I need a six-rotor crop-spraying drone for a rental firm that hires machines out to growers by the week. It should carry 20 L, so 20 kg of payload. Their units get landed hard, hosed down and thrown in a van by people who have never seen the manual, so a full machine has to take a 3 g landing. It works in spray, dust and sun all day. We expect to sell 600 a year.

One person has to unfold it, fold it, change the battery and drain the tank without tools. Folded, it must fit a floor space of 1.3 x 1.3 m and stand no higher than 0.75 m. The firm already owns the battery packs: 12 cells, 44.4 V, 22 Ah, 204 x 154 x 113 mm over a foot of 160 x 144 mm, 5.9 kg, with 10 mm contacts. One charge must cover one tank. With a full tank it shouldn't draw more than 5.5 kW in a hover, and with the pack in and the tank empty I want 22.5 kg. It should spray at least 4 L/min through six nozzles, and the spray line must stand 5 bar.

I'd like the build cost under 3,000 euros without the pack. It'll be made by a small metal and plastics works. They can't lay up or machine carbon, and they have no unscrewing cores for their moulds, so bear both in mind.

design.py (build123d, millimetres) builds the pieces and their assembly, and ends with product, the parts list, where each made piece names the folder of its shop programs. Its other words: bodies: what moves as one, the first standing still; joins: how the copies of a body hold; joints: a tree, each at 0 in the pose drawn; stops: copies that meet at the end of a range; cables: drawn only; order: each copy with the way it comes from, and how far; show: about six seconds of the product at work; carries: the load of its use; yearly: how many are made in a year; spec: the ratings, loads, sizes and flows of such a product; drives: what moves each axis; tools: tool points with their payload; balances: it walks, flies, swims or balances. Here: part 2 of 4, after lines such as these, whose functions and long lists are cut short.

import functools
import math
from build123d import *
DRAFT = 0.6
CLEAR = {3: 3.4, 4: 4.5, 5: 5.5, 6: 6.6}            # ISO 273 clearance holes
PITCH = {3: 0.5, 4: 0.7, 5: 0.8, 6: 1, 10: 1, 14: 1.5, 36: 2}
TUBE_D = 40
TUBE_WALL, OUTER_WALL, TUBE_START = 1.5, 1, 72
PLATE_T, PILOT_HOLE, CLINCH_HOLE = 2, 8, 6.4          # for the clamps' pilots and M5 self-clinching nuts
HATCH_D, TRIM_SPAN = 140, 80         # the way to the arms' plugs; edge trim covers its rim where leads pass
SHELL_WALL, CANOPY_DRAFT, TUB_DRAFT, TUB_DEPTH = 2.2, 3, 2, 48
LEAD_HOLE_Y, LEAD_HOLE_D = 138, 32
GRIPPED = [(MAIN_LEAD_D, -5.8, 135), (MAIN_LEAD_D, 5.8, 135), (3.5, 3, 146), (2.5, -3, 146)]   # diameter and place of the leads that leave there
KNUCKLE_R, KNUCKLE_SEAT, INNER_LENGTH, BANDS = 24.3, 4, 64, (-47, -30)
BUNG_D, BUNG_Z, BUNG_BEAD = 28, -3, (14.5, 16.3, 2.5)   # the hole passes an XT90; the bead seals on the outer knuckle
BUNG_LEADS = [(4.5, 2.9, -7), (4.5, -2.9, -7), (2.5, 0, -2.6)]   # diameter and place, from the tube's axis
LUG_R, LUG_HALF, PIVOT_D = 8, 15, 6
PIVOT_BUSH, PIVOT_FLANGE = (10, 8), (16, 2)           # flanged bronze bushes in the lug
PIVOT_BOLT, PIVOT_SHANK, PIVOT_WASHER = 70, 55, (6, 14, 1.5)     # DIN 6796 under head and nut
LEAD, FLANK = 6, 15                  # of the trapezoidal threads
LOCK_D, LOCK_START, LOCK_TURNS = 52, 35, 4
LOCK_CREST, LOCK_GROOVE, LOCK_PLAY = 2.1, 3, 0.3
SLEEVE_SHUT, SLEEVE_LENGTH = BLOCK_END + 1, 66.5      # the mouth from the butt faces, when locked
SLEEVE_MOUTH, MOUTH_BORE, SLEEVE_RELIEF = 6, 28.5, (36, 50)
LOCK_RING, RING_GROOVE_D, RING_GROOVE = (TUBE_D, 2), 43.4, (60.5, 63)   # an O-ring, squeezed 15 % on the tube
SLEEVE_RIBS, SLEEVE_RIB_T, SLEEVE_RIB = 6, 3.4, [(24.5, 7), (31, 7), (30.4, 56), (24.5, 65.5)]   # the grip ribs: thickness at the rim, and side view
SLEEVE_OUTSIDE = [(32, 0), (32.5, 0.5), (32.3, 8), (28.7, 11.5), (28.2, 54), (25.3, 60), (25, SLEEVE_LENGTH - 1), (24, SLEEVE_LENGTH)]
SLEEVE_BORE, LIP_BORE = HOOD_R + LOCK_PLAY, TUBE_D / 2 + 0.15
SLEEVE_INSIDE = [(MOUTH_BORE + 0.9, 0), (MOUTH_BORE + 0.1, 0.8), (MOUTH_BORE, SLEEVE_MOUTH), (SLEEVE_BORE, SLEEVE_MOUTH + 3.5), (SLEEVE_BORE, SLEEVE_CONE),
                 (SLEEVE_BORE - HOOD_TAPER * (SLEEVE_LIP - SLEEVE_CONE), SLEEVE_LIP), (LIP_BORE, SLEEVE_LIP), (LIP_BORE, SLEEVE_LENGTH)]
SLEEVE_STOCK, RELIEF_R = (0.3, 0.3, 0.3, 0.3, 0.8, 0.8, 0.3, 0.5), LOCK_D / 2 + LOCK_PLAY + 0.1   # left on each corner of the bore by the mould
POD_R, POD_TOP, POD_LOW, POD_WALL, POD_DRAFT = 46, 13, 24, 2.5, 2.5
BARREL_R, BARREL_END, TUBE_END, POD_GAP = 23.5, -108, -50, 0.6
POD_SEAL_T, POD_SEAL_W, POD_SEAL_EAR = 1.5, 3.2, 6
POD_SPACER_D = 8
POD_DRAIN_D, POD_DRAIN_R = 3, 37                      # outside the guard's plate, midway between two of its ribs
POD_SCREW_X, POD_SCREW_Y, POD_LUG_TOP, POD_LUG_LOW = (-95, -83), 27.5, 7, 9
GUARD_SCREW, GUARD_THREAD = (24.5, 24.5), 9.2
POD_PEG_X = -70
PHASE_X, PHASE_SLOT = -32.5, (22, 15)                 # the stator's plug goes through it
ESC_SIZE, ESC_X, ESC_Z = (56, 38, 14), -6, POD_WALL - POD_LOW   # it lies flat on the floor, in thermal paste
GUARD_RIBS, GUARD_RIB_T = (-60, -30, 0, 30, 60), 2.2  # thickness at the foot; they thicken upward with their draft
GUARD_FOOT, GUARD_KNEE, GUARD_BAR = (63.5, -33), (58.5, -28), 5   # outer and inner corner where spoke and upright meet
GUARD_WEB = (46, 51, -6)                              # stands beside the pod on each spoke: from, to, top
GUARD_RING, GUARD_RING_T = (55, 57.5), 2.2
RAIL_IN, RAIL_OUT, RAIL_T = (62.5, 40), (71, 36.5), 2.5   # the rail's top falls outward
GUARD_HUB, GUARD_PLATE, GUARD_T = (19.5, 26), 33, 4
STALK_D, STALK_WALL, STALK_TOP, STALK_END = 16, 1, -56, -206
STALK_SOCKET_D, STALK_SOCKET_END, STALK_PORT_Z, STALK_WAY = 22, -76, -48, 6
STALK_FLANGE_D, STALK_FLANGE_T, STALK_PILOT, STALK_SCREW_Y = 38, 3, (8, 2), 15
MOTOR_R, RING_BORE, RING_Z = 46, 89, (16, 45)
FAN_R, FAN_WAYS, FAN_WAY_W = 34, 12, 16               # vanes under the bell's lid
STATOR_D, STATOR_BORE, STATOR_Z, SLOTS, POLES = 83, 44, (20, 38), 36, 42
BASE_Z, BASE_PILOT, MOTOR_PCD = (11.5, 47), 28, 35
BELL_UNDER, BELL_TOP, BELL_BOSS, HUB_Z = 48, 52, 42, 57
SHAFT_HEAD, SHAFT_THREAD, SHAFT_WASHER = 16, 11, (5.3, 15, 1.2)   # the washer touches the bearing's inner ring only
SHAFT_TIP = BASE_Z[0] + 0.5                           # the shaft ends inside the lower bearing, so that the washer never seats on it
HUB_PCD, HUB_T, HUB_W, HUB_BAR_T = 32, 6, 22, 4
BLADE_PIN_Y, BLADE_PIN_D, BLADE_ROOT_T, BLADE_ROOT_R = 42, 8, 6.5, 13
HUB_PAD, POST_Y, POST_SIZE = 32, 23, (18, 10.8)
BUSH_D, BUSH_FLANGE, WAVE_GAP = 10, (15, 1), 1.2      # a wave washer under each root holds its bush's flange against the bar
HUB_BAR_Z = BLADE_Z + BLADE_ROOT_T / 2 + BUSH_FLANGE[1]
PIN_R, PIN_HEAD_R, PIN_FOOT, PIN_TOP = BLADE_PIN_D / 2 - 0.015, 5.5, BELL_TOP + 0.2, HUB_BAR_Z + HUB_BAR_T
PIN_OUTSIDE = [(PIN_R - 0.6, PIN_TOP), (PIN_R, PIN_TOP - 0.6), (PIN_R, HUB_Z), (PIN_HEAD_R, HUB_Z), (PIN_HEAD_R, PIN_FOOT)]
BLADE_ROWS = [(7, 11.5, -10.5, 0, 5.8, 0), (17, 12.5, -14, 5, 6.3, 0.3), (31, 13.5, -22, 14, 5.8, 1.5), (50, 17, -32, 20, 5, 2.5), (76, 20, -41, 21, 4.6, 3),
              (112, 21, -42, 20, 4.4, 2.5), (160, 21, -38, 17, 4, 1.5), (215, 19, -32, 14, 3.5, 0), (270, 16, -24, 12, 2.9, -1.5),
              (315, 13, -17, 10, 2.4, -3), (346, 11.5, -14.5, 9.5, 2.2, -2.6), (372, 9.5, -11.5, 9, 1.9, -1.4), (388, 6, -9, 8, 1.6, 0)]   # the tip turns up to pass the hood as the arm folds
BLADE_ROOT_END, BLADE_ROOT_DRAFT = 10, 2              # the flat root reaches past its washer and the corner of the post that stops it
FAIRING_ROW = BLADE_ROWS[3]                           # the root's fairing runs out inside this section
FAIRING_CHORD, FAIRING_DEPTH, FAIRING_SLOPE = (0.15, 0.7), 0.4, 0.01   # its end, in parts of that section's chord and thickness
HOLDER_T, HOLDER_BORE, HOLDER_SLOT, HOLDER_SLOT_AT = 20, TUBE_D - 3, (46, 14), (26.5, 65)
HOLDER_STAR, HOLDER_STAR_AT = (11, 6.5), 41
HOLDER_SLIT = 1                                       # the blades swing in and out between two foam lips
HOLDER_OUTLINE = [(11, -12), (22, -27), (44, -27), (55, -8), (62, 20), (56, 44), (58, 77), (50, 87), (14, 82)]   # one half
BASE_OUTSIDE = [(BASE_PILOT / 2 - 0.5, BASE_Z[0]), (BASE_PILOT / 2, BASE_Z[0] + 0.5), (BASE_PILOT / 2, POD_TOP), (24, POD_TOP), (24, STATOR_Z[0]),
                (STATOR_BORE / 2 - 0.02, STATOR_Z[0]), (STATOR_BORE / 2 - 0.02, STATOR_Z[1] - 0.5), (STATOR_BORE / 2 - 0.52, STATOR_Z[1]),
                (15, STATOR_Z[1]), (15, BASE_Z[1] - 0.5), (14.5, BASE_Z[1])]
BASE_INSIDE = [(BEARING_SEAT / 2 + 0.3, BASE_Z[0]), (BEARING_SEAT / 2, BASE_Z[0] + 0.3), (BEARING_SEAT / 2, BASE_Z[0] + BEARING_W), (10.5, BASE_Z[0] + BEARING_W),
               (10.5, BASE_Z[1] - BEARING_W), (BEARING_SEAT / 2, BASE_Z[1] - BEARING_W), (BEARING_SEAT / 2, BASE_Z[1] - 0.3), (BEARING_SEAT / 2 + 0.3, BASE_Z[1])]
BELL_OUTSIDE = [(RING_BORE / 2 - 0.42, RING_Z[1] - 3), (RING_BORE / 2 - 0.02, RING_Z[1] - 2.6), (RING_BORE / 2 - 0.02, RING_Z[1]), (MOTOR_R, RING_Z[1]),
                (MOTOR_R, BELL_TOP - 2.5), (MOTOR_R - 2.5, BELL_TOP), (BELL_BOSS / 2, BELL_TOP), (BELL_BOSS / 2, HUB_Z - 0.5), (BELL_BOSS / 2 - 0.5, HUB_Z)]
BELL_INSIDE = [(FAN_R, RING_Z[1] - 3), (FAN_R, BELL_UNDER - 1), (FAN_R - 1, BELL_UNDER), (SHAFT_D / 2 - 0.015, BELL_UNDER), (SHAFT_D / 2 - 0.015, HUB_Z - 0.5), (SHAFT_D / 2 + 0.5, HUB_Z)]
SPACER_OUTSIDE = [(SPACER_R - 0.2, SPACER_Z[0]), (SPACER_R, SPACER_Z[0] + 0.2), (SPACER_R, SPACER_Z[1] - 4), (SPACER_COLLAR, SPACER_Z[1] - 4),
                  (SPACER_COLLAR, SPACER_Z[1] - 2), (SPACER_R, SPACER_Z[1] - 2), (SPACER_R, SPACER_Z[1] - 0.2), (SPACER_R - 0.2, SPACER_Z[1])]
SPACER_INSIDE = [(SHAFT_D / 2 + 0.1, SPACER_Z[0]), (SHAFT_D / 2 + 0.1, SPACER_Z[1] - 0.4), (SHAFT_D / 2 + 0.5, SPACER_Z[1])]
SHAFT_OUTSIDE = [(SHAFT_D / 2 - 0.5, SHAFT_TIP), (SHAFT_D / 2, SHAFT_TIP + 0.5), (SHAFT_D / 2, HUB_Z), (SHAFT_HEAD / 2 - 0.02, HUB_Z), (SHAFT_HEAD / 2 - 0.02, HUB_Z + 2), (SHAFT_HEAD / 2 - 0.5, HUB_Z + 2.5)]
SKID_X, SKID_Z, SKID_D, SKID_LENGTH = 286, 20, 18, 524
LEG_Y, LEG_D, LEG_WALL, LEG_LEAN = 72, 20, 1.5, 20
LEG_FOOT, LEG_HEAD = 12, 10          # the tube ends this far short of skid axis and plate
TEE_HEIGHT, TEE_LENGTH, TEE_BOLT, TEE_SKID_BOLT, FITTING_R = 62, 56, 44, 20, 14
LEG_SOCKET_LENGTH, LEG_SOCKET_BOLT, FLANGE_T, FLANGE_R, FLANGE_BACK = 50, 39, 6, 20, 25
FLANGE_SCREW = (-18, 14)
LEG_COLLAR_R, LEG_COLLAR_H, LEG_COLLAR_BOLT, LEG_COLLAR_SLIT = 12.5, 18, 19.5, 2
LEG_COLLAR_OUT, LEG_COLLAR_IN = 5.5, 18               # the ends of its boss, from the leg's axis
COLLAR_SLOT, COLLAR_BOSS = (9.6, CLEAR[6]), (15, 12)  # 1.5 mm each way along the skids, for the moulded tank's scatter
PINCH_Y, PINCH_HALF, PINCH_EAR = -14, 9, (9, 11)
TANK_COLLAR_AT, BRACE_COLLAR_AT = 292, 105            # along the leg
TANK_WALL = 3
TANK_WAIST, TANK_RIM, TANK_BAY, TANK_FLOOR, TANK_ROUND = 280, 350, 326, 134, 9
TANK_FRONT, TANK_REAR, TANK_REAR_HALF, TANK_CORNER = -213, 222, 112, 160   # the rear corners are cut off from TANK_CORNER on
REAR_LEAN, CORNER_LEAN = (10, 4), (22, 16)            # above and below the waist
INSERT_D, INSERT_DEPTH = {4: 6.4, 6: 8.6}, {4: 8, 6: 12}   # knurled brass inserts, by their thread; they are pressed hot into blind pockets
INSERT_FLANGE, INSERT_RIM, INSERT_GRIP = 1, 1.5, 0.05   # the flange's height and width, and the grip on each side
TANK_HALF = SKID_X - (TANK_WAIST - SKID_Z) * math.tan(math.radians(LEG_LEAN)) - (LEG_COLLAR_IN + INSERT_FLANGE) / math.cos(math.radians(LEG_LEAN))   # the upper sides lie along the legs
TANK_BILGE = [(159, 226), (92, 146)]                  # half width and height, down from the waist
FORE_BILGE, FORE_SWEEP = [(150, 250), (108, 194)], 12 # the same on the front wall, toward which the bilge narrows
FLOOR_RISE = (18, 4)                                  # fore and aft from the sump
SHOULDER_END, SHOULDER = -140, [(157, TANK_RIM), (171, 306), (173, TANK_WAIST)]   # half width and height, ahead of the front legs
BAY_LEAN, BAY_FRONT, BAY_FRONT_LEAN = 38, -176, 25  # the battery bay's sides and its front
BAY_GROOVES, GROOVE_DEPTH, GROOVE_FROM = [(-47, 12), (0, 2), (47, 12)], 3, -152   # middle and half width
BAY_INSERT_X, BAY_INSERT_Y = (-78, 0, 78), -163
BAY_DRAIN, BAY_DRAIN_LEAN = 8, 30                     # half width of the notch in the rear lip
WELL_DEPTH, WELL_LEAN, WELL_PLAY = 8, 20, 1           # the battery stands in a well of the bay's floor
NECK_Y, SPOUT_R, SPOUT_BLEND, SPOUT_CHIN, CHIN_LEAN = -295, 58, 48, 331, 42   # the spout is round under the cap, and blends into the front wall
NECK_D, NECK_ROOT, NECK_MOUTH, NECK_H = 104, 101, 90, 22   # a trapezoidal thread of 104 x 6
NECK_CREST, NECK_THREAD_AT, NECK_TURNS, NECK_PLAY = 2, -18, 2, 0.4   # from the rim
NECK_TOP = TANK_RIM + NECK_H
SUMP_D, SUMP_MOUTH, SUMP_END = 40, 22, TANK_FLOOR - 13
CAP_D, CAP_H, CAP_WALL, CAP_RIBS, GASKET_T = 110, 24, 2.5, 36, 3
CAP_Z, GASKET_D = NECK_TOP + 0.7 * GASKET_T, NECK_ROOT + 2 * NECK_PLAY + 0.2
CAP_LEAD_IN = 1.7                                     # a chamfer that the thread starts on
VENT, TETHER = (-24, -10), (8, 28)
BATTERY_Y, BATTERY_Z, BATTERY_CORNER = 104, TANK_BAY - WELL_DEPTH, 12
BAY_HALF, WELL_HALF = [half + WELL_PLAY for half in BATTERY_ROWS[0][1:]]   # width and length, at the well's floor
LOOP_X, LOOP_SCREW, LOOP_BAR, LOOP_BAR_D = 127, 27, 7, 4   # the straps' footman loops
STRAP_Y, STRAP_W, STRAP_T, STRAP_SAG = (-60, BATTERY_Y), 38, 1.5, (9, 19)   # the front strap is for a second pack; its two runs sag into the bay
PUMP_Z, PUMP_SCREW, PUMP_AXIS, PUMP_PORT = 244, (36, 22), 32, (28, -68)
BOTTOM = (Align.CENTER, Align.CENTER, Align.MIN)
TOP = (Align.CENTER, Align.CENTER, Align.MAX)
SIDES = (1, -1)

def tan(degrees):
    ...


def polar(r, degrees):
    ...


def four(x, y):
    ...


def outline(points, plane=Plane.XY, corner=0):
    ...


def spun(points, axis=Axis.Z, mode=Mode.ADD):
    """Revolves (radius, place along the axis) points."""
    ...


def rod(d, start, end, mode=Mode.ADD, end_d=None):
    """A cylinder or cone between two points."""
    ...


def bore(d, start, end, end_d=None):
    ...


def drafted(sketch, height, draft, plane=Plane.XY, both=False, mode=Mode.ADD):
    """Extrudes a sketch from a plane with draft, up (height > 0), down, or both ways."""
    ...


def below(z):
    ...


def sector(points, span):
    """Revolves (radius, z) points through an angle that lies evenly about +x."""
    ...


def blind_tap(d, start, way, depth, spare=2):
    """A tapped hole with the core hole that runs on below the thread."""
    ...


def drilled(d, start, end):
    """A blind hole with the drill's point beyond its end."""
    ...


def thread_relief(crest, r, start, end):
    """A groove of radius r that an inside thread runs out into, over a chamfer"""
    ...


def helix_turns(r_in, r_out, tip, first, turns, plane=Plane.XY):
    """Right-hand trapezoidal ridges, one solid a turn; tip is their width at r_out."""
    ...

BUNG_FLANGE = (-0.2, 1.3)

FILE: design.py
def make_lead_bung():
    """Grips the arm's three leads, shuts the inner tube, and seals the locked joint with its bead; z runs out along the arm. It is slit to each hole, which isn't drawn"""
    r, back, (inside, outside, top) = BUNG_D / 2, -KNUCKLE_SEAT, BUNG_BEAD
    with BuildPart() as part:
        spun([(0, back + 1), (r - 3.5, back + 1), (r - 3, back - 1.5), (r, back - 1.5), (r + 1, back), (r + 0.1, back), (r + 0.1, BUNG_FLANGE[0]), (outside, BUNG_FLANGE[0]),
              (outside, BUNG_FLANGE[1]), (outside - 0.5, top), (inside + 0.5, top), (inside, BUNG_FLANGE[1]), (0, BUNG_FLANGE[1])])
        for d, y, z in BUNG_LEADS:
            bore(d, (z - BUNG_Z, y, back), (z - BUNG_Z, y, top))
    return part.part


SLEEVE_THREAD_START = (LOCK_START - SLEEVE_SHUT) % LEAD


@functools.cache
def moulded_lock_sleeve():
    low, high = SLEEVE_RIB[0][1], SLEEVE_RIB[-1][1]
    root, tip = SLEEVE_RIB_T / 2, SLEEVE_RIB_T / 2 - (high - low) * tan(DRAFT)
    with BuildPart() as part:
        spun([(0, 0), *SLEEVE_OUTSIDE, (0, SLEEVE_LENGTH)])
        rib = sector(SLEEVE_RIB, 20) & extrude(outline([(-root, low), (root, low), (tip, high), (-tip, high)], Plane.YZ), LOCK_D, dir=(1, 0, 0), mode=Mode.PRIVATE)
        add([rib.rotate(Axis.Z, 360 * (k + 0.5) / SLEEVE_RIBS) for k in range(SLEEVE_RIBS)])
        spun([(0, 0), *[(r - stock, z) for (r, z), stock in zip(SLEEVE_INSIDE, SLEEVE_STOCK)], (0, SLEEVE_LENGTH)], mode=Mode.SUBTRACT)
    return part.part


def make_lock_sleeve():
    """Bridges the joint: it screws over all four turns on the inner knuckle's hood, its cone seats on the hood's nose, and its lip holds the outer tube up.
    It still holds the arm level when it has gone back six turns, and frees it after nine. z runs from the mouth."""
    with BuildPart() as part:
        add(moulded_lock_sleeve())
        spun([(0, 0), *SLEEVE_INSIDE, (0, SLEEVE_LENGTH)], mode=Mode.SUBTRACT)
        for turn in helix_turns(SLEEVE_BORE - 0.5, LOCK_D / 2 + LOCK_PLAY, LOCK_GROOVE, SLEEVE_THREAD_START, 7):   # chased, for want of an unscrewing core
            add(turn, mode=Mode.SUBTRACT)
        thread_relief(SLEEVE_BORE, RELIEF_R, *SLEEVE_RELIEF)
        bore(RING_GROOVE_D, (0, 0, RING_GROOVE[0]), (0, 0, RING_GROOVE[1]))
    return part.part


# ================================================================ pod
def barrel(r, start, end, way, draft):
    """The half of a cylinder along x that lies above (way 1) or below the parting, with drafted ends."""
    with BuildPart() as part:
        rod(2 * r, (start - 1, 0, 0), (end + 1, 0, 0))
        lean = 30 * tan(draft)
        extrude(outline([(start, 0), (end, 0), (end - lean, way * 30), (start + lean, way * 30)], Plane.XZ), 30, both=True, mode=Mode.INTERSECT)
    return part.part


def cup(r, height, edge):
    with BuildPart() as part:
        rod(2 * r, (0, 0, 0), (0, 0, height), end_d=2 * (r - abs(height) * tan(POD_DRAFT)))
        fillet(edges().filter_by(GeomType.CIRCLE).sort_by(Axis.Z)[-1 if height > 0 else 0], edge)
    return part.part


def pod_lugs(height):
    with BuildPart() as part:
        with BuildSketch(mode=Mode.PRIVATE) as sketch:
            with Locations((sum(POD_SCREW_X) / 2, 0)):
                RectangleRounded(POD_SCREW_X[1] - POD_SCREW_X[0] + 11, 2 * POD_SCREW_Y + 11, 4.5)
        drafted(sketch.sketch, height, 3)
    return part.part


MOTOR_SCREWS = [polar(MOTOR_PCD / 2, 45 + 90 * k) for k in range(4)]
POD_SCREWS = [(x, side * POD_SCREW_Y) for x in POD_SCREW_X for side in SIDES]
GUARD_SCREWS = [(GUARD_SCREW[0], side * GUARD_SCREW[1]) for side in SIDES]
STALK_SCREWS = [(0, side * STALK_SCREW_Y) for side in SIDES]
POD_DRAIN = polar(POD_DRAIN_R, (GUARD_RIBS[2] + GUARD_RIBS[3]) / 2)


def phase_slot(z, grown=0):
    with BuildSketch(Plane.XY.offset(z)) as sketch:
        with Locations((PHASE_X, 0)):
            SlotOverall(PHASE_SLOT[0] + 2 * grown, PHASE_SLOT[1] + 2 * grown, rotation=90)
    return sketch.sketch


@functools.cache
def cast_pod_top():
    with BuildPart() as part:
        add([cup(POD_R, POD_TOP, 1.5), barrel(BARREL_R, BARREL_END, -POD_R - 1, 1, 1.5), pod_lugs(POD_LUG_TOP)])
        add(barrel(BARREL_R - 0.3, -POD_R - 4, -30, 1, 1.5) & below(POD_TOP - 0.5))
        add([cup(POD_R - POD_WALL, POD_TOP - POD_WALL, 1), barrel(TUBE_D / 2, BARREL_END - 2, TUBE_END + 1, 1, 2)], mode=Mode.SUBTRACT)
        add(barrel(17, TUBE_END - 3, -30, 1, 2) & below(POD_TOP - POD_WALL - 0.5), mode=Mode.SUBTRACT)   # cable way
        for x, y in GUARD_SCREWS:
            rod(8, (x, y, 0), (x, y, POD_TOP - 1), end_d=9.2)
        split(bisect_by=Plane.XY.offset(POD_GAP), keep=Keep.TOP)
        bore(BASE_PILOT + 0.1, (0, 0, POD_TOP), (0, 0, 0), BASE_PILOT + 0.1 + 2 * POD_TOP * tan(POD_DRAFT))
        drafted(phase_slot(0, (POD_WALL + 1) * tan(POD_DRAFT)), POD_WALL + 1, POD_DRAFT, Plane.XY.offset(POD_TOP - POD_WALL - 1), mode=Mode.SUBTRACT)
    return part.part


def make_pod_top():
    with BuildPart() as part:
        add(cast_pod_top())
        for x, y in MOTOR_SCREWS + POD_SCREWS:
            bore(CLEAR[4], (x, y, 0), (x, y, POD_TOP))
        for x, y in GUARD_SCREWS:
            blind_tap(4, (x, y, 0), (0, 0, 1), GUARD_THREAD, 1.2)
    return part.part


@functools.cache
def cast_pod_bottom():
    floor = POD_WALL - POD_LOW
    with BuildPart() as part:
        add([cup(POD_R, -POD_LOW, 5), barrel(BARREL_R, BARREL_END, -30, -1, 1.5), pod_lugs(-POD_LUG_LOW)])
        add([cup(POD_R - POD_WALL, floor, 2.5), barrel(TUBE_D / 2, BARREL_END - 2, TUBE_END + 1, -1, 2), barrel(17, TUBE_END - 3, -30, -1, 2)], mode=Mode.SUBTRACT)
        for x, y in GUARD_SCREWS:
            rod(9.8, (x, y, floor - 1), (x, y, 0), end_d=8)
        for side in SIDES:                            # ribs that place the speed controller
            with BuildSketch(Plane.XY.offset(floor - 1)):
                with Locations((ESC_X, side * (ESC_SIZE[1] / 2 + 1.7))):
                    SlotOverall(36, 3)
            extrude(amount=4, taper=5)
        rod(4.4, (POD_PEG_X, 0, -TUBE_D / 2 - 1), (POD_PEG_X, 0, 2 * OUTER_WALL - TUBE_D / 2), end_d=4)   # clocks the tube
        split(bisect_by=Plane.XY.offset(-POD_GAP), keep=Keep.BOTTOM)
    return part.part


def make_pod_bottom():
    with BuildPart() as part:
        add(cast_pod_bottom())
        for x, y in POD_SCREWS:
            bore(4, (x, y, 0), (x, y, -POD_LUG_LOW))
        for x, y in GUARD_SCREWS + STALK_SCREWS:
            bore(CLEAR[4], (x, y, 0), (x, y, -POD_LOW))
        bore(STALK_PILOT[0], (0, 0, 0), (0, 0, -POD_LOW))
        bore(POD_DRAIN_D, (*POD_DRAIN, 0), (*POD_DRAIN, -POD_LOW))
    return part.part


def pod_seal_outline():
    with BuildSketch() as sketch:
        Circle(POD_R)
        Circle(POD_R - POD_SEAL_W, mode=Mode.SUBTRACT)
        inside = TUBE_D / 2 + 0.1
        with Locations((-POD_R, 0)):
            Rectangle(POD_R, 2 * inside, mode=Mode.SUBTRACT)
        for side in SIDES:
            add(outline([(x, side * y) for x, y in ((BARREL_END, inside), (-38.5, inside), (-38.5, inside + POD_SEAL_W), (POD_SCREW_X[1] + 5, inside + POD_SEAL_W),
                                                    (POD_SCREW_X[1] + 4, POD_SCREW_Y + 4.5), (POD_SCREW_X[0] - 4, POD_SCREW_Y + 4.5), (POD_SCREW_X[0] - 5, inside + POD_SEAL_W),
                                                    (BARREL_END, inside + POD_SEAL_W))]))
        with Locations(*POD_SCREWS):
            Circle(CLEAR[4] / 2, mode=Mode.SUBTRACT)
        for x, y in GUARD_SCREWS:
            SlotCenterPoint((1.07 * x, 1.07 * y), (x, y), 2 * POD_SEAL_EAR)
        with Locations(*GUARD_SCREWS):
            Circle(POD_SPACER_D / 2 + 0.1, mode=Mode.SUBTRACT)
    return sketch.sketch


def make_pod_seal():
    """Keeps spray out of the whole seam, round the cup and along the tube, squeezed 20 % down to two spacers; the pod is drained, not tight"""
    with BuildPart() as part:
        extrude(pod_seal_outline(), POD_SEAL_T)
    return part.part


# the ribs' upper edge, from the hub to the rail; it follows the pod's round corner up the web
GUARD_INSIDE = [(GUARD_HUB[0], -POD_LOW), (GUARD_WEB[0] - 3.5, -POD_LOW), (GUARD_WEB[0] - 0.8, 3 - POD_LOW), (GUARD_WEB[0], GUARD_WEB[2]), (GUARD_WEB[0] + 2.5, GUARD_WEB[2]),
                (GUARD_WEB[1], GUARD_KNEE[1] + 2), (GUARD_WEB[1] + 2, GUARD_KNEE[1]), (GUARD_KNEE[0] - 1, GUARD_KNEE[1]), (GUARD_KNEE[0], GUARD_KNEE[1] + 1.5), RAIL_IN]


def guard_rib():
    """A spoke under the pod, a web beside it, and an upright to the rail."""
    r, foot = GUARD_FOOT
    under_rail = (RAIL_IN[0] + GUARD_BAR - 0.5, RAIL_OUT[1] + 0.5)
    low, high = GUARD_RIB_T / 2, GUARD_RIB_T / 2 + (RAIL_IN[1] - foot) * tan(DRAFT)
    with BuildPart() as part:
        add(sector([(GUARD_HUB[0] + 1, -POD_LOW), *GUARD_INSIDE[1:], under_rail, (r, foot + 1.5), (r - 1.5, foot), (GUARD_HUB[0] + 2, foot)], 20))
        extrude(outline([(-low, foot), (low, foot), (high, RAIL_IN[1]), (-high, RAIL_IN[1])], Plane.YZ), RAIL_OUT[0], dir=(1, 0, 0), mode=Mode.INTERSECT)
    return part.part


def make_guard():
    """Bumper round the outer side of the motor: five ribs on a plate under the pod, tied by a thin ring at their feet and a flat rail at their tops."""
    span, top, low = GUARD_RIBS[-1] - GUARD_RIBS[0], -POD_LOW, -POD_LOW - GUARD_T
    (r0, r1), knee = GUARD_RING, GUARD_KNEE[1]
    with BuildPart() as part:
        spun([(GUARD_HUB[0], top), (GUARD_HUB[1], top), (GUARD_HUB[1] - 0.3, low), (GUARD_HUB[0] + 0.3, low)])
        add(sector([(GUARD_HUB[0] + 1, top), (GUARD_PLATE, top), (GUARD_PLATE - 0.3, low), (GUARD_HUB[0] + 1, low)], span))
        for x, y in GUARD_SCREWS:
            rod(9.6, (x, y, top), (x, y, low), end_d=9)
        add([guard_rib().rotate(Axis.Z, a) for a in GUARD_RIBS])
        add(sector([(r0, knee), (r1, knee), (r1 - 0.2, knee - GUARD_RING_T), (r0 + 0.2, knee - GUARD_RING_T)], span))
        add(sector([RAIL_IN, RAIL_OUT, (RAIL_OUT[0] - 0.2, RAIL_OUT[1] - RAIL_T), (RAIL_IN[0] + 0.2, RAIL_IN[1] - RAIL_T)], span + 4.5))
        for x, y in GUARD_SCREWS:
            bore(CLEAR[4], (x, y, top), (x, y, low))
    return part.part


STALK_PILOT_R, STALK_SOCKET_TOP = STALK_PILOT[0] / 2 - 0.05, STALK_PILOT[1] - POD_LOW
STALK_SOCKET_OUTSIDE = [(STALK_SOCKET_D / 2 - 1, STALK_SOCKET_END), (STALK_SOCKET_D / 2, STALK_SOCKET_END + 1), (STALK_SOCKET_D / 2, -POD_LOW - STALK_FLANGE_T),
                        (STALK_FLANGE_D / 2, -POD_LOW - STALK_FLANGE_T), (STALK_FLANGE_D / 2, -POD_LOW), (STALK_PILOT_R, -POD_LOW),
                        (STALK_PILOT_R, STALK_SOCKET_TOP - 0.5), (STALK_PILOT_R - 0.5, STALK_SOCKET_TOP)]
STALK_SOCKET_INSIDE = [(STALK_D / 2 + 0.55, STALK_SOCKET_END), (STALK_D / 2 + 0.05, STALK_SOCKET_END + 0.5), (STALK_D / 2 + 0.05, STALK_TOP)]
STALK_WAY_END, STALK_PORT_DEPTH = STALK_PORT_Z + 3, 8


def make_stalk_socket():
    """Takes the liquid from a push-in fitting at its side down into the stalk; two screws from below clock it and draw the speed controller down."""
    with BuildPart() as part:
        spun(STALK_SOCKET_OUTSIDE + [(0, STALK_SOCKET_TOP), (0, STALK_TOP)] + STALK_SOCKET_INSIDE[::-1])
        drilled(STALK_WAY, (0, 0, STALK_TOP), (0, 0, STALK_WAY_END))
        for x, y in STALK_SCREWS:
            bore(CLEAR[4], (x, y, -POD_LOW), (x, y, -POD_LOW - STALK_FLANGE_T))
        port = Vector(-STALK_SOCKET_D / 2, 0, STALK_PORT_Z)                  # M10 x 1
        bore(10, port, port + (STALK_PORT_DEPTH, 0, 0))
        drilled(10 - PITCH[10], port, port + (STALK_PORT_DEPTH + 1.6, 0, 0))
    return part.part


# ================================================================ motor and propeller
MOTOR_SCREW_DEPTH = 11
HUB_SCREWS = [polar(HUB_PCD / 2, 45 + 90 * k) for k in range(4)]


def make_motor_base():
    with BuildPart() as part:
        spun(BASE_OUTSIDE + BASE_INSIDE[::-1])
        for x, y in MOTOR_SCREWS:
            blind_tap(4, (x, y, POD_TOP), (0, 0, 1), MOTOR_SCREW_DEPTH)
    return part.part


def make_motor_bell():
    """A fan under a closed lid: air comes in under the magnet ring, rises between the coils and is flung out above the ring."""
    with BuildPart() as part:
        spun(BELL_OUTSIDE + BELL_INSIDE[::-1])
        with BuildSketch(Plane.XY.offset(BELL_UNDER)):
            with PolarLocations(MOTOR_R - 7, FAN_WAYS):
                Rectangle(18, FAN_WAY_W)
        extrude(amount=BELL_OUTSIDE[0][1] - BELL_UNDER, mode=Mode.SUBTRACT)
        for x, y in HUB_SCREWS:
            bore(3, (x, y, BELL_UNDER), (x, y, HUB_Z))
    return part.part


def make_motor_shaft():
    with BuildPart() as part:
        spun(SHAFT_OUTSIDE + [(0, SHAFT_OUTSIDE[-1][1]), (0, SHAFT_OUTSIDE[0][1])])
        blind_tap(5, (0, 0, SHAFT_TIP), (0, 0, 1), SHAFT_THREAD)
    return part.part


def make_bearing_spacer():
    """Stands between the inner rings, so that the shaft is pressed in against a punch under the lower one and no force passes the balls.
    Its collar keeps it in line until the shaft comes"""
    with BuildPart() as part:
        spun(SPACER_OUTSIDE + SPACER_INSIDE[::-1])
    return part.part


def hub_bar_outline():
    with BuildSketch() as sketch:
        SlotCenterToCenter(2 * BLADE_PIN_Y + 2, HUB_W, rotation=90)
    return sketch.sketch


def hub_saddle_outline():
    with BuildSketch() as sketch:
        add(hub_bar_outline())
        RectangleRounded(HUB_PAD, HUB_PAD, 3)
        fillet(vertices().filter_by(lambda v: abs(abs(v.X) - HUB_W / 2) + abs(abs(v.Y) - HUB_PAD / 2) < 0.01), 1.6)
    return sketch.sketch


def hub_post_outline():
    with BuildSketch() as sketch:
        with Locations((0, POST_Y), (0, -POST_Y)):
            RectangleRounded(*POST_SIZE, 0.5)
    return sketch.sketch


def make_hub_saddle():
    """Sits on the bell, piloted by the shaft's head; its posts carry the bar and stop the blades."""
    with BuildPart() as part:
        extrude(hub_saddle_outline(), HUB_T)
        extrude(hub_post_outline(), HUB_BAR_Z - HUB_Z)
        bore(SHAFT_HEAD, (0, 0, 0), (0, 0, HUB_T))
        for x, y in HUB_SCREWS:
            bore(CLEAR[3], (x, y, 0), (x, y, HUB_T))
        for side in SIDES:
            bore(BLADE_PIN_D, (0, side * BLADE_PIN_Y, 0), (0, side * BLADE_PIN_Y, HUB_T))
            bore(5, (0, side * POST_Y, 0), (0, side * POST_Y, HUB_BAR_Z - HUB_Z))
    return part.part


def make_hub_bar():
    with BuildPart() as part:
        extrude(hub_bar_outline(), HUB_BAR_T)
        for side in SIDES:
            bore(BLADE_PIN_D + 0.03, (0, side * BLADE_PIN_Y, 0), (0, side * BLADE_PIN_Y, HUB_BAR_T))
            bore(CLEAR[5], (0, side * POST_Y, 0), (0, side * POST_Y, HUB_BAR_T))
    return part.part


def make_blade_pin():
    """Its head is shut in between saddle and bell, so it can work out neither way."""
    with BuildPart() as part:
        spun(PIN_OUTSIDE + [(0, PIN_FOOT), (0, PIN_TOP)])
    return part.part


def blade_point(row, along, above):
    """A point of a section: along runs from 0 at the leading edge to 1, above from -1 (face) to 1 (back)."""
    station, lead, trail, pitch, thick, rise = row
    half = thick * (1.4845 * math.sqrt(along) - 0.63 * along - 1.758 * along ** 2 + 1.4215 * along ** 3 - 0.518 * along ** 4) + 0.4 * along
    camber = 0.12 * (lead - trail) * along * (1 - along) * min(pitch / 7, 1)
    y = lead + (trail - lead) * along
    return Vector(station, y, rise + y * tan(pitch) + camber + above * half)


def blade_section(row):
    steps = [1 - math.cos(math.pi * k / 14) for k in range(8)]
    points = [blade_point(row, t, 1) for t in steps[:0:-1]] + [blade_point(row, t, -1) for t in steps]
    return Wire([Edge.make_spline(points, parameters=list(range(len(points)))), Edge.make_line(points[-1], points[0])])

def root_fairing():
    """Carries the root's whole section on into the aerofoil, so that the thin trailing edge meets no step."""
    half = BLADE_ROOT_T / 2
    start = [(BLADE_ROOT_END, side * (BLADE_ROOT_R - abs(level) * half * tan(BLADE_ROOT_DRAFT)), side * level * half) for side in (1, -1) for level in (-1, 0, 1)]
    end = [blade_point(FAIRING_ROW, along + side * abs(level) * FAIRING_SLOPE, side * level * FAIRING_DEPTH)
           for side, along in zip((1, -1), FAIRING_CHORD) for level in (-1, 0, 1)]
    return Solid.make_loft([Wire.make_polygon(start), Wire.make_polygon(end)], ruled=True)


@functools.cache
def moulded_blade(hand):
    if hand < 0:
        return mirror(moulded_blade(1), Plane.XZ, mode=Mode.PRIVATE)
    with BuildPart() as part:
        with BuildSketch(mode=Mode.PRIVATE) as root:
            Circle(BLADE_ROOT_R)
            Rectangle(2 * BLADE_ROOT_R, 2 * BLADE_ROOT_R, align=(Align.MIN, Align.CENTER))
        drafted(root.sketch, BLADE_ROOT_T / 2, BLADE_ROOT_DRAFT, both=True)
        split(bisect_by=Plane.YZ.offset(BLADE_ROOT_END), keep=Keep.BOTTOM)
        add(root_fairing())
        add(Solid.make_loft([blade_section(row) for row in BLADE_ROWS]))
        bore(BUSH_D - 0.4, (0, 0, -BLADE_ROOT_T), (0, 0, BLADE_ROOT_T))
    return part.part


def reamed_blade(hand):
    with BuildPart() as part:
        add(moulded_blade(hand))
        bore(BUSH_D, (0, 0, -BLADE_ROOT_T), (0, 0, BLADE_ROOT_T))
    return part.part


def make_blade_ccw():
    return reamed_blade(1)


def make_blade_cw():
    return reamed_blade(-1)


def blade_holder_outline():
    star = outline([polar(HOLDER_STAR[k % 2], 30 * k) for k in range(12)], corner=1.5)
    with BuildSketch() as sketch:
        add(outline(HOLDER_OUTLINE + [(-y, z) for y, z in reversed(HOLDER_OUTLINE)], corner=4))
        Circle(HOLDER_BORE / 2, mode=Mode.SUBTRACT)
        with Locations(*[(side * HOLDER_SLOT_AT[0], HOLDER_SLOT_AT[1]) for side in SIDES]):
            RectangleRounded(*HOLDER_SLOT, 4, mode=Mode.SUBTRACT)
        with Locations(*[(side * 2 * HOLDER_SLOT_AT[0], HOLDER_SLOT_AT[1]) for side in SIDES]):
            Rectangle(HOLDER_SLOT[0], HOLDER_SLIT, mode=Mode.SUBTRACT)
        add(Pos(0, HOLDER_STAR_AT) * star, mode=Mode.SUBTRACT)
    return sketch.sketch


def make_blade_holder():
    """Closed-cell EVA of 120 kg/m3, with a modulus of 1.5 MPa."""
    with BuildPart() as part:
        drafted(blade_holder_outline(), HOLDER_T / 2, 1, Plane.XY.offset(HOLDER_T / 2), both=True)
    return part.part


# ================================================================ landing gear: z runs up along the leg, y along the skid
PLATE_ON_LEG = Plane.XY.rotated((0, LEG_LEAN, 0))     # the bottom plate's underside, seen from the leg


@functools.cache
def cast_leg_socket():
    with BuildPart() as part:
        with BuildSketch(mode=Mode.PRIVATE) as flange:
            Circle(FLANGE_R - 1)
            RectangleRounded(FLANGE_BACK - 2, 2 * FLANGE_R, 5, align=(Align.MAX, Align.CENTER))
        drafted(flange.sketch, -30, 1.5, Plane.XY.offset(12))
        split(bisect_by=PLATE_ON_LEG.offset(-FLANGE_T), keep=Keep.TOP)
        rod(2 * FITTING_R + 1.6, (0, 0, 8), (0, 0, -LEG_SOCKET_LENGTH), end_d=2 * FITTING_R - 0.6)
        split(bisect_by=PLATE_ON_LEG, keep=Keep.BOTTOM)
        bore(LEG_D - 0.4, (0, 0, -LEG_SOCKET_LENGTH), (0, 0, -LEG_HEAD), LEG_D - 2.4)
        bore(LEG_D + 1.5, (0, 0, -LEG_SOCKET_LENGTH), (0, 0, 1.2 - LEG_SOCKET_LENGTH), LEG_D - 0.9)
        bore(LEG_D - 3, (0, 0, -LEG_HEAD), (0, 0, 10), LEG_D - 4)
    return part.part


FLANGE_HOLES = [PLATE_ON_LEG.location * Pos(FLANGE_SCREW[0], side * FLANGE_SCREW[1], -FLANGE_T) for side in SIDES]


def make_leg_socket():
    with BuildPart() as part:
        add(cast_leg_socket())
        drilled(LEG_D, (0, 0, -LEG_SOCKET_LENGTH), (0, 0, -LEG_HEAD))
        bore(4.1, (0, -20, -LEG_SOCKET_BOLT), (0, 20, -LEG_SOCKET_BOLT))
        for hole in FLANGE_HOLES:
            bore(CLEAR[5], hole.position, (hole * Pos(0, 0, FLANGE_T)).position)
    return part.part


TEE_BARREL_R = SKID_D / 2 + 3


def skid_core(side):
    return Solid.make_cone(SKID_D / 2 - 0.5, SKID_D / 2 - 0.2, TEE_LENGTH / 2, Plane((0, 0, 0), x_dir=(0, 0, -1), z_dir=(0, side, 0)))


@functools.cache
def moulded_skid_tee():
    """Parted in the plane of both tubes, with a slide in each mouth."""
    with BuildPart() as part:
        rod(2 * TEE_BARREL_R, (0, -TEE_LENGTH / 2, 0), (0, TEE_LENGTH / 2, 0))
        spun([(0, 0), (TEE_BARREL_R - 0.5, 0), (FITTING_R - 0.5, 14), (FITTING_R - 0.5, TEE_HEIGHT - 1), (FITTING_R - 1.5, TEE_HEIGHT), (0, TEE_HEIGHT)])
        bore(LEG_D - 0.4, (0, 0, TEE_HEIGHT), (0, 0, LEG_FOOT), LEG_D - 1.4)
        bore(LEG_D - 1.4, (0, 0, LEG_FOOT), (0, 0, 0), SKID_D - 3)
        bore(LEG_D + 1.5, (0, 0, TEE_HEIGHT), (0, 0, TEE_HEIGHT - 1.2), LEG_D - 0.9)
        for side in SIDES:
            add(skid_core(side), mode=Mode.SUBTRACT)
            bore(SKID_D + 1.5, (0, side * TEE_LENGTH / 2, 0), (0, side * (TEE_LENGTH / 2 - 1.2), 0), SKID_D - 0.9)
    return part.part


def make_skid_tee():
    with BuildPart() as part:
        add(moulded_skid_tee())
        drilled(LEG_D, (0, 0, TEE_HEIGHT), (0, 0, LEG_FOOT))
        bore(SKID_D, (0, -TEE_LENGTH / 2, 0), (0, TEE_LENGTH / 2, 0))
        bore(4.1, (0, -20, TEE_BOLT), (0, 20, TEE_BOLT))
        bore(4.1, (-20, TEE_SKID_BOLT, 0), (20, TEE_SKID_BOLT, 0))
    return part.part


COLLAR_WAIST = (LEG_COLLAR_OUT - LEG_COLLAR_IN) / 2


def collar_slot(end, size=COLLAR_SLOT):
    """One of the two cores that meet in the middle of the boss."""
    grown = 2 * abs(end - COLLAR_WAIST) * tan(1)
    with BuildPart() as part:
        for x, more in ((COLLAR_WAIST, 0), (end, grown)):
            with BuildSketch(Plane.YZ.offset(x)):
                with Locations((LEG_COLLAR_BOLT, 0)):
                    SlotOverall(size[0] + more, size[1] + more)
        loft()
    return part.part


@functools.cache
def cast_leg_collar():
    """A slit collar with a pinch screw of its own; the bolt for tank or brace goes through an unslit boss on the other side, in a slot.
    Until the screw is tight the collar slides and turns on its leg, and so finds the tank's insert."""
    with BuildPart() as part:
        with BuildSketch(mode=Mode.PRIVATE) as ring:
            Circle(LEG_COLLAR_R)
        drafted(ring.sketch, LEG_COLLAR_H / 2, 1.5, both=True)
        ear = PINCH_Y - PINCH_EAR[0] / 2
        drafted(outline([(-PINCH_HALF, ear), (PINCH_HALF, ear), (PINCH_HALF, -5), (-PINCH_HALF, -5)], corner=1), PINCH_EAR[1] / 2, 1, both=True)
        drafted(outline([(-9, 5), (LEG_COLLAR_OUT - 0.5, 5), (LEG_COLLAR_OUT - 0.5, LEG_COLLAR_BOLT), (-14, LEG_COLLAR_BOLT), (-14, LEG_COLLAR_BOLT - 5)]), COLLAR_BOSS[1] / 2 - 1.5, 1.5, both=True)
        with BuildSketch(Plane.YZ.offset(LEG_COLLAR_OUT)):
            with Locations((LEG_COLLAR_BOLT, 0)):
                SlotOverall(*COLLAR_BOSS)
        extrude(amount=-LEG_COLLAR_OUT - LEG_COLLAR_IN)
        add([collar_slot(end) for end in (LEG_COLLAR_OUT, -LEG_COLLAR_IN)], mode=Mode.SUBTRACT)
        slit = outline([(x * (LEG_COLLAR_SLIT / 2 + 0.15), y) for x, y in ((-1, ear - 2), (1, ear - 2), (1, 0), (-1, 0))])
        for side in SIDES:
            end = Plane.XY.offset(side * LEG_COLLAR_H / 2)
            bore(LEG_D - 0.5, end.origin, (0, 0, 0), LEG_D - 1.3)
            drafted(slit, -side * LEG_COLLAR_H / 2, 1, end, mode=Mode.SUBTRACT)
    return part.part


def make_leg_collar():
    with BuildPart() as part:
        add(cast_leg_collar())
        bore(LEG_D, (0, 0, -LEG_COLLAR_H / 2), (0, 0, LEG_COLLAR_H / 2))
        bore(CLEAR[4], (PINCH_HALF, PINCH_Y, 0), (0, PINCH_Y, 0))
        bore(4, (0, PINCH_Y, 0), (-PINCH_HALF, PINCH_Y, 0))
    return part.part


def on_leg(side, end, along=0):
    """A place on a leg: side 1 is the right one, end 1 the rear one; x points outboard."""
    return Pos(side * SKID_X, end * LEG_Y, SKID_Z) * Rot(0, 0, 90 - 90 * side) * Rot(0, -LEG_LEAN, 0) * Pos(0, 0, along)


LEGS = [(side, end) for side in SIDES for end in SIDES]
TANK_COLLARS = [on_leg(side, end, TANK_COLLAR_AT) * Rot(90 - 90 * side * end, 0, 0) for side, end in LEGS]
BRACE_COLLARS = [on_leg(side, 1, BRACE_COLLAR_AT) * Rot(0, 0, 90) * Rot(0, 90 + 90 * side, 0) for side in SIDES]


# ================================================================ tank
def faceted(faces, sides=SIDES):
    """The convex solid behind (point, outward normal) planes, which are mirrored about x = 0 unless only one side is given."""
    solid = Solid.make_box(600, 800, 500, Plane((-300, -400, 0)))
    for point, normal in faces:
        for side in sides if normal[0] else (1,):
            solid = solid.split(Plane((side * point[0], *point[1:]), z_dir=(side * normal[0], *normal[1:])), Keep.BOTTOM)
    return solid


def moved_in(faces, by):
    return [(tuple(Vector(point) - Vector(normal).normalized() * by), normal) for point, normal in faces]


def along_y(points, y=0, sweep=0):
    """Facets through (x, z) points that run down the tank's side; with a sweep they turn toward the front."""
    ways = [Vector(a[1] - b[1], 0, b[0] - a[0]).normalized() for a, b in zip(points, points[1:])]
    return [((x, y, z), (out.X, -tan(sweep), out.Z)) for (x, z), out in zip(points, ways)]


def tank_plan(inset):
    """The front wall, and the spout that flows out of it."""
    front, r = TANK_FRONT + inset, SPOUT_R - inset
    with BuildSketch() as sketch:
        with Locations((0, front)):
            Rectangle(3 * TANK_HALF, 3 * TANK_REAR, align=(Align.CENTER, Align.MIN))
        SlotCenterPoint((0, NECK_Y / 2), (0, NECK_Y), 2 * r)
        fillet([vertices().sort_by_distance((side * r, front))[0] for side in SIDES], SPOUT_BLEND + inset)
    return sketch.sketch


SPOUT_FACET = ((0, NECK_Y - SPOUT_R, SPOUT_CHIN), (0, -1, -tan(CHIN_LEAN)))


def tank_core():
    """The tank's facets, each set back by the radius that rounds them."""
    corner = Vector(TANK_REAR - TANK_CORNER, TANK_HALF - TANK_REAR_HALF).normalized()
    hull = [((0, 0, TANK_RIM), (0, 0, 1)), *along_y(SHOULDER + TANK_BILGE), *along_y(FORE_BILGE, TANK_FRONT, FORE_SWEEP), SPOUT_FACET, ((0, 0, TANK_FLOOR), (0, 0, -1))]
    for side, rear, cut, rise in zip(SIDES, REAR_LEAN, CORNER_LEAN, FLOOR_RISE):
        hull += [((0, TANK_REAR, TANK_WAIST), (0, 1, side * tan(rear))), ((TANK_HALF, TANK_CORNER, TANK_WAIST), (corner.X, corner.Y, side * tan(cut))),
                 ((0, -side * SUMP_D, TANK_FLOOR), (0, -side * tan(rise), -1))]
    bay_side = ((BAY_HALF, 0, BATTERY_Z), (1, 0, -tan(BAY_LEAN)))
    bay = [((0, 0, TANK_BAY), (0, 0, -1)), bay_side, ((0, BAY_FRONT, TANK_BAY), (0, -1, -tan(BAY_FRONT_LEAN)))]
    well = [((0, 0, BATTERY_Z), (0, 0, -1)), bay_side, *[((0, BATTERY_Y + side * WELL_HALF, BATTERY_Z), (0, side, -tan(WELL_LEAN))) for side in SIDES]]
    drain = [well[0], ((BAY_DRAIN, 0, BATTERY_Z), (1, 0, -tan(BAY_DRAIN_LEAN))), ((0, BATTERY_Y, 0), (0, -1, 0))]
    with BuildPart() as part:
        extrude(tank_plan(TANK_ROUND), TANK_RIM)
        add(faceted(moved_in(hull, TANK_ROUND)), mode=Mode.INTERSECT)
        add([faceted(moved_in(room, -TANK_ROUND)) for room in (bay, well, drain)], mode=Mode.SUBTRACT)
        for side in SIDES:
            leg_way = [((side * TANK_HALF, 0, TANK_WAIST), (-side, 0, -tan(LEG_LEAN))), ((0, SHOULDER_END, TANK_RIM), (0, -1, -tan(10)))]
            add(faceted(moved_in(leg_way, -TANK_ROUND), (1,)), mode=Mode.SUBTRACT)
    return part.part


PUMP_SEAT = Pos(0, TANK_REAR, TANK_WAIST) * Rot(-REAR_LEAN[1], 0, 0) * Pos(0, 0, PUMP_Z - TANK_WAIST)
LOOPS = [Pos(side * LOOP_X, y, TANK_RIM) for y in STRAP_Y for side in SIDES]
# seats of the inserts, z pointing out of the tank
MOUNT_INSERTS = [collar * Pos(-LEG_COLLAR_IN - INSERT_FLANGE, LEG_COLLAR_BOLT, 0) * Rot(0, 90, 0) for collar in TANK_COLLARS]
PUMP_INSERTS = [PUMP_SEAT * Pos(x, 0, z) * Rot(-90, 0, 0) for x, z in four(*PUMP_SCREW)]
LOOP_INSERTS = [loop * Pos(0, side * LOOP_SCREW, 0) for loop in LOOPS for side in SIDES]
BAY_INSERTS = [Pos(x, BAY_INSERT_Y, TANK_BAY) for x in BAY_INSERT_X]
TANK_INSERTS = {6: MOUNT_INSERTS, 4: PUMP_INSERTS + LOOP_INSERTS + BAY_INSERTS}


def bay_groove(x, half, inset):
    """It stiffens the bay's floor, and drains it."""
    floor = TANK_BAY - GROOVE_DEPTH
    faces = [((0, 0, floor), (0, 0, -1)), ((0, 0, TANK_BAY + 1), (0, 0, 1)), ((0, GROOVE_FROM, floor), (0, -1, -1)), ((0, BATTERY_Y, 0), (0, 1, 0)),
             *[((x + side * half, 0, floor), (side, 0, -1)) for side in SIDES]]
    return faceted(moved_in(faces, -inset), (1,))


def neck_thread():
    """Two turns with blunt ends."""
    return helix_turns(NECK_ROOT / 2 - 0.5, NECK_D / 2, NECK_CREST, NECK_TOP + NECK_THREAD_AT, NECK_TURNS, Plane((0, NECK_Y, 0)))


@functools.cache
def tank_body(inset):
    with BuildPart() as part:
        add(tank_core())
        offset(amount=TANK_ROUND - inset)
        add([bay_groove(x, half, inset) for x, half in BAY_GROOVES], mode=Mode.SUBTRACT)
        s = SUMP_D / 2 - inset                        # sump
        spun([(0, TANK_FLOOR + 5), (s + 9 - 0.4 * inset, TANK_FLOOR + 5), (s, TANK_FLOOR - 4 + 0.4 * inset), (s, SUMP_END + inset), (0, SUMP_END + inset)])
        r, top, foot = NECK_ROOT / 2 - inset, NECK_TOP - inset, TANK_RIM - inset   # filler neck, moulded shut and routed open
        rim = [(r, top)] if inset else [(r, top - 1.5), (r - 1.5, top)]
        flare = [(r + 1.8, foot - 1), (r + 1.8, foot), (r, foot + 1.8)] if inset else [(r, foot - 1)]
        add(Pos(0, NECK_Y, 0) * spun([(0, foot - 1), *flare, *rim, (0, top)], mode=Mode.PRIVATE))
        if not inset:
            add(neck_thread())
        for d, seats in TANK_INSERTS.items():         # the wall closes round each insert's pocket in a blind boss
            r, depth = INSERT_D[d] / 2 - INSERT_GRIP + inset, INSERT_DEPTH[d] + 1 + inset
            edge, root = 0.5 + 0.6 * inset, [(r + 1.4, 1 - inset), (r, -0.4 - inset)] if inset else []
            pocket = spun([(0, 1), (r, 1), *root, (r, edge - depth), (r - edge, -depth), (0, -depth)], mode=Mode.PRIVATE)
            add([seat * pocket for seat in seats], mode=Mode.SUBTRACT)
    return part.part


def make_tank():
    """Holds 20 L under 3 L of air. The spout flows out of the front wall and carries the filler neck; the battery bay lies between two shoulders."""
    with BuildPart() as part:
        add(tank_body(0))
        add(tank_body(TANK_WALL), mode=Mode.SUBTRACT)
        bore(NECK_MOUTH, (0, NECK_Y, NECK_TOP), (0, NECK_Y, NECK_TOP - TANK_WALL - 2))
        bore(SUMP_MOUTH, (0, 0, SUMP_END), (0, 0, SUMP_END + TANK_WALL + 2))
    return part.part


CAP_BORE, CAP_THREAD_ROOT = NECK_ROOT + 2 * NECK_PLAY, NECK_D + 2 * NECK_PLAY
CAP_THREAD_AT, CAP_RELIEF_R, CAP_RELIEF = NECK_TOP + NECK_THREAD_AT - CAP_Z - LEAD, CAP_THREAD_ROOT / 2 + 0.1, (-8.5, -GASKET_T)


@functools.cache
def moulded_filler_cap():
    """Its ceiling lies at z = 0."""
    skirt = CAP_WALL - CAP_H
    with BuildPart() as part:
        spun([(0, 0), (CAP_BORE / 2 - 0.4, 0), (CAP_BORE / 2 - 0.15, skirt), (CAP_D / 2, skirt), (CAP_D / 2 - 0.4, CAP_WALL), (0, CAP_WALL)])
        fillet(edges().filter_by(GeomType.CIRCLE).sort_by(Axis.Z)[-1], 2)
        for k in range(CAP_RIBS):
            x, y = polar(CAP_D / 2 - 0.8, 360 * (k + 0.5) / CAP_RIBS)
            rod(4.4, (x, y, skirt), (x, y, -2), end_d=3.4)
        rod(11, (*VENT, CAP_WALL), (*VENT, CAP_WALL + 3), end_d=10.6)
        bore(6.2, (*VENT, 0), (*VENT, CAP_WALL + 3), 6)
        rod(7, (*TETHER, CAP_WALL), (*TETHER, CAP_WALL + 3), end_d=6.8)
        bore(3.6, (*TETHER, 0), (*TETHER, CAP_WALL + 1), 3.4)
    return part.part


def make_filler_cap():
    with BuildPart() as part:
        add(moulded_filler_cap())
        bore(CAP_BORE, (0, 0, -CAP_H), (0, 0, 0))
        bore(CAP_BORE + 2 * CAP_LEAD_IN, (0, 0, CAP_WALL - CAP_H), (0, 0, CAP_WALL - CAP_H + CAP_LEAD_IN), CAP_BORE)
        for turn in helix_turns(CAP_BORE / 2 - 0.5, CAP_THREAD_ROOT / 2, NECK_CREST + 0.1, CAP_THREAD_AT, 4):   # chased, for want of an unscrewing core
            add(turn & below(sum(CAP_RELIEF) / 2), mode=Mode.SUBTRACT)
        thread_relief(CAP_BORE / 2, CAP_RELIEF_R, *CAP_RELIEF)
    return part.part


def cap_gasket_outline():
    with BuildSketch() as sketch:
        Circle(GASKET_D / 2)
        Circle(NECK_MOUTH / 2, mode=Mode.SUBTRACT)
    return sketch.sketch


def make_cap_gasket():
    """Closed-cell polyethylene foam; 100 N, or 2.5 N m on the cap, sinks the neck's rim 30 % into it."""
    with BuildPart() as part:
        extrude(cap_gasket_outline(), GASKET_T)
    return part.part


# ================================================================ bought parts
def screw(d, length, head, key):
    """head: (radius, z) points from the bearing face up."""
    with BuildPart() as part:
        spun([(0, -length), (0.39 * d, -length), (d / 2, 0.12 * d - length), (d / 2, 0), *head, (0, head[-1][1])])
        with BuildSketch(Plane.XY.offset(head[-1][1])):
            RegularPolygon(key / 2, 6, major_radius=False)
        extrude(amount=-0.55 * head[-1][1], mode=Mode.SUBTRACT)
    return part.part


def make_button_screw(d, length):
    r, h, key = {3: (2.85, 1.65, 2), 4: (3.8, 2.2, 2.5), 5: (4.75, 2.75, 3), 6: (5.25, 3.3, 4)}[d]
    return screw(d, length, [(r, 0), (r, 0.15 * h), (0.9 * r, 0.42 * h), (0.7 * r, 0.76 * h), (0.46 * r, h)], key)


def make_cap_screw(d, length):
    r, key = {3: (2.75, 2.5), 4: (3.5, 3), 5: (4.25, 4), 6: (5, 5)}[d]
    return screw(d, length, [(r, 0), (r, 0.9 * d), (0.9 * r, d)], key)


def make_tapping_screw(length):
    with BuildPart() as part:
        spun([(0, -length), (0.35, -length), (1.75, 2.8 - length), (1.75, 0), (3.3, 0), (3.3, 1.68), (2.25, 2.9), (0, 2.9)])
        for size in ((3.4, 0.8), (0.8, 3.4)):
            with Locations((0, 0, 2.9)):
                Box(*size, 1.5, align=TOP, mode=Mode.SUBTRACT)
    return part.part


def hexagon(flats, start, end):
    with BuildSketch(Plane.XY.offset(start)) as sketch:
        RegularPolygon(flats / 2, 6, major_radius=False)
    return extrude(sketch.sketch, end - start)


def make_lock_nut(d):
    flats, body, height = {3: (5.5, 2.4, 3.9), 4: (7, 3.2, 5), 5: (8, 4.7, 6.2), 6: (10, 5.2, 7)}[d]
    with BuildPart() as part:
        hexagon(flats, 0, body)
        rod(0.94 * flats, (0, 0, body), (0, 0, height), end_d=0.8 * flats)
        bore(d, (0, 0, 0), (0, 0, height))
    return part.part


def make_standoff(d, flats, length):
    with BuildPart() as part:
        hexagon(flats, 0, length)
        bore(d, (0, 0, 0), (0, 0, length))
    return part.part


def make_ring(inside, outside, height):
    """Washers, shims and bearing rings."""
    with BuildPart() as part:
        Cylinder(outside / 2, height, align=BOTTOM)
        Cylinder(inside / 2, height, align=BOTTOM, mode=Mode.SUBTRACT)
    return part.part


def make_o_ring(inside, cord):
    with BuildPart() as part:
        Torus((inside + cord) / 2, cord / 2)
    return part.part


def make_pivot_bolt():
    """Its plain shank runs through all four bushes. Its conical washer is drawn flat"""
    with BuildPart() as part:
        add(make_ring(*PIVOT_WASHER))
        add(Pos(0, 0, PIVOT_WASHER[2]) * make_button_screw(PIVOT_D, PIVOT_BOLT))
    return part.part


def make_pivot_nut():
    with BuildPart() as part:
        add(make_ring(*PIVOT_WASHER))
        add(Pos(0, 0, PIVOT_WASHER[2]) * make_lock_nut(6))
    return part.part


def make_pivot_bush():
    """Its flange stands on z = 0, and is the friction face."""
    (d, length), (flange, thick), r = PIVOT_BUSH, PIVOT_FLANGE, PIVOT_D / 2 + 0.015
    with BuildPart() as part:
        spun([(r, -length), (d / 2 - 0.3, -length), (d / 2 + 0.015, 0.6 - length), (d / 2 + 0.015, 0), (flange / 2, 0), (flange / 2, thick), (r + 0.3, thick), (r, thick - 0.3)])
    return part.part


def make_clinch_nut():
    with BuildPart() as part:
        spun([(2.5, -0.9), (CLINCH_HOLE / 2, -0.9), (CLINCH_HOLE / 2, 0), (4.35, 0), (4.35, 2), (2.5, 2)])
    return part.part


def make_spring_pin(d, length):
    """As driven in, with its slit shut."""
    r = d / 2
    with BuildPart() as part:
        spun([(0.6 * r, 0), (r - 0.3, 0), (r, 0.7), (r, length - 0.7), (r - 0.3, length), (0.6 * r, length)])
    return part.part


def make_blade_bush():
    top = BLADE_ROOT_T / 2
    with BuildPart() as part:
        spun([(BLADE_PIN_D / 2, -top), (BUSH_D / 2 - 0.3, -top), (BUSH_D / 2 + 0.02, 0.6 - top), (BUSH_D / 2 + 0.02, top), (BUSH_FLANGE[0] / 2, top),
              (BUSH_FLANGE[0] / 2, top + BUSH_FLANGE[1]), (BLADE_PIN_D / 2, top + BUSH_FLANGE[1])])
    return part.part


def make_grommet(inside, seat, outside, groove, flange):
    """Its groove runs from z = 0 down."""
    with BuildPart() as part:
        spun([(inside / 2, flange), (outside / 2 - 1, flange), (outside / 2, 0), (seat / 2, 0), (seat / 2, -groove), (outside / 2 - 1, -groove), (outside / 2 - 2, -groove - 2), (inside / 2, -groove - 2)])
    return part.part


def make_lead_grommet():
    """A split grommet that grips each lead in a hole of its own; z points out of the floor."""
    with BuildPart() as part:
        r = LEAD_HOLE_D / 2
        spun([(0, 3), (r + 2, 3), (r + 3, 0), (r, 0), (r, -SHELL_WALL), (r + 2, -SHELL_WALL), (r - 0.5, -SHELL_WALL - 4), (0, -SHELL_WALL - 4)])
        for d, x, y in GRIPPED:
            bore(d, (x, LEAD_HOLE_Y - y, 3), (x, LEAD_HOLE_Y - y, -SHELL_WALL - 4))
    return part.part


def make_phase_grommet():
    """Split, and clipped into the slot from below once the plug has gone through."""
    with BuildPart() as part:
        extrude(phase_slot(POD_TOP), -POD_WALL)
        extrude(phase_slot(POD_TOP, 0.8), 1.5)
        extrude(phase_slot(POD_TOP - POD_WALL, 1.5), -1.5)
        bore(9, (PHASE_X, 0, 0), (PHASE_X, 0, POD_TOP + 2))
    return part.part


def make_hatch_trim():
    """A channel that is pushed on the top plate's edge."""
    r = HATCH_D / 2
    return sector([(r - 1.5, -1.2), (r + 5, -1.2), (r + 5, 0.02), (r, 0.02), (r, PLATE_T - 0.02), (r + 5, PLATE_T - 0.02), (r + 5, PLATE_T + 1.2), (r - 1.5, PLATE_T + 1.2)], TRIM_SPAN)


def make_hose_tie(tube_d, hose_d):
    """A cable tie round tube and hose; the tube runs along z."""
    r, drop = hose_d / 2 + 0.2, (tube_d + hose_d) / 2 + 0.2
    lean = math.degrees(math.asin((tube_d / 2 - r) / drop))
    with BuildPart() as part:
        with BuildSketch():
            for band, mode in ((1.1, Mode.ADD), (0, Mode.SUBTRACT)):
                Circle(tube_d / 2 + band, mode=mode)
                with Locations((0, -drop)):
                    Circle(r + band, mode=mode)
                (x0, y0), (x1, y1) = polar(tube_d / 2 + band, -lean), polar(r + band, -lean)
                Polygon((x0, y0), (-x0, y0), (-x1, y1 - drop), (x1, y1 - drop), align=None, mode=mode)
        extrude(amount=1.8, both=True)
    return part.part


def make_stator():
    """Laminations with 36 wound teeth; the cooling air passes between the coils."""
    low, high = STATOR_Z
    with BuildPart() as part:
        with BuildSketch(Plane.XY.offset(low)):
            Circle(STATOR_D / 2)
            with PolarLocations(STATOR_D / 2, SLOTS):
                Rectangle(20, 1.4, mode=Mode.SUBTRACT)
            Circle(STATOR_BORE / 2, mode=Mode.SUBTRACT)
        extrude(amount=high - low)
        with BuildSketch(Plane.XY.offset(low - 3)):
            with PolarLocations(33, SLOTS, 180 / SLOTS):
                Rectangle(11, 4)
        extrude(amount=high - low + 6)
    return part.part
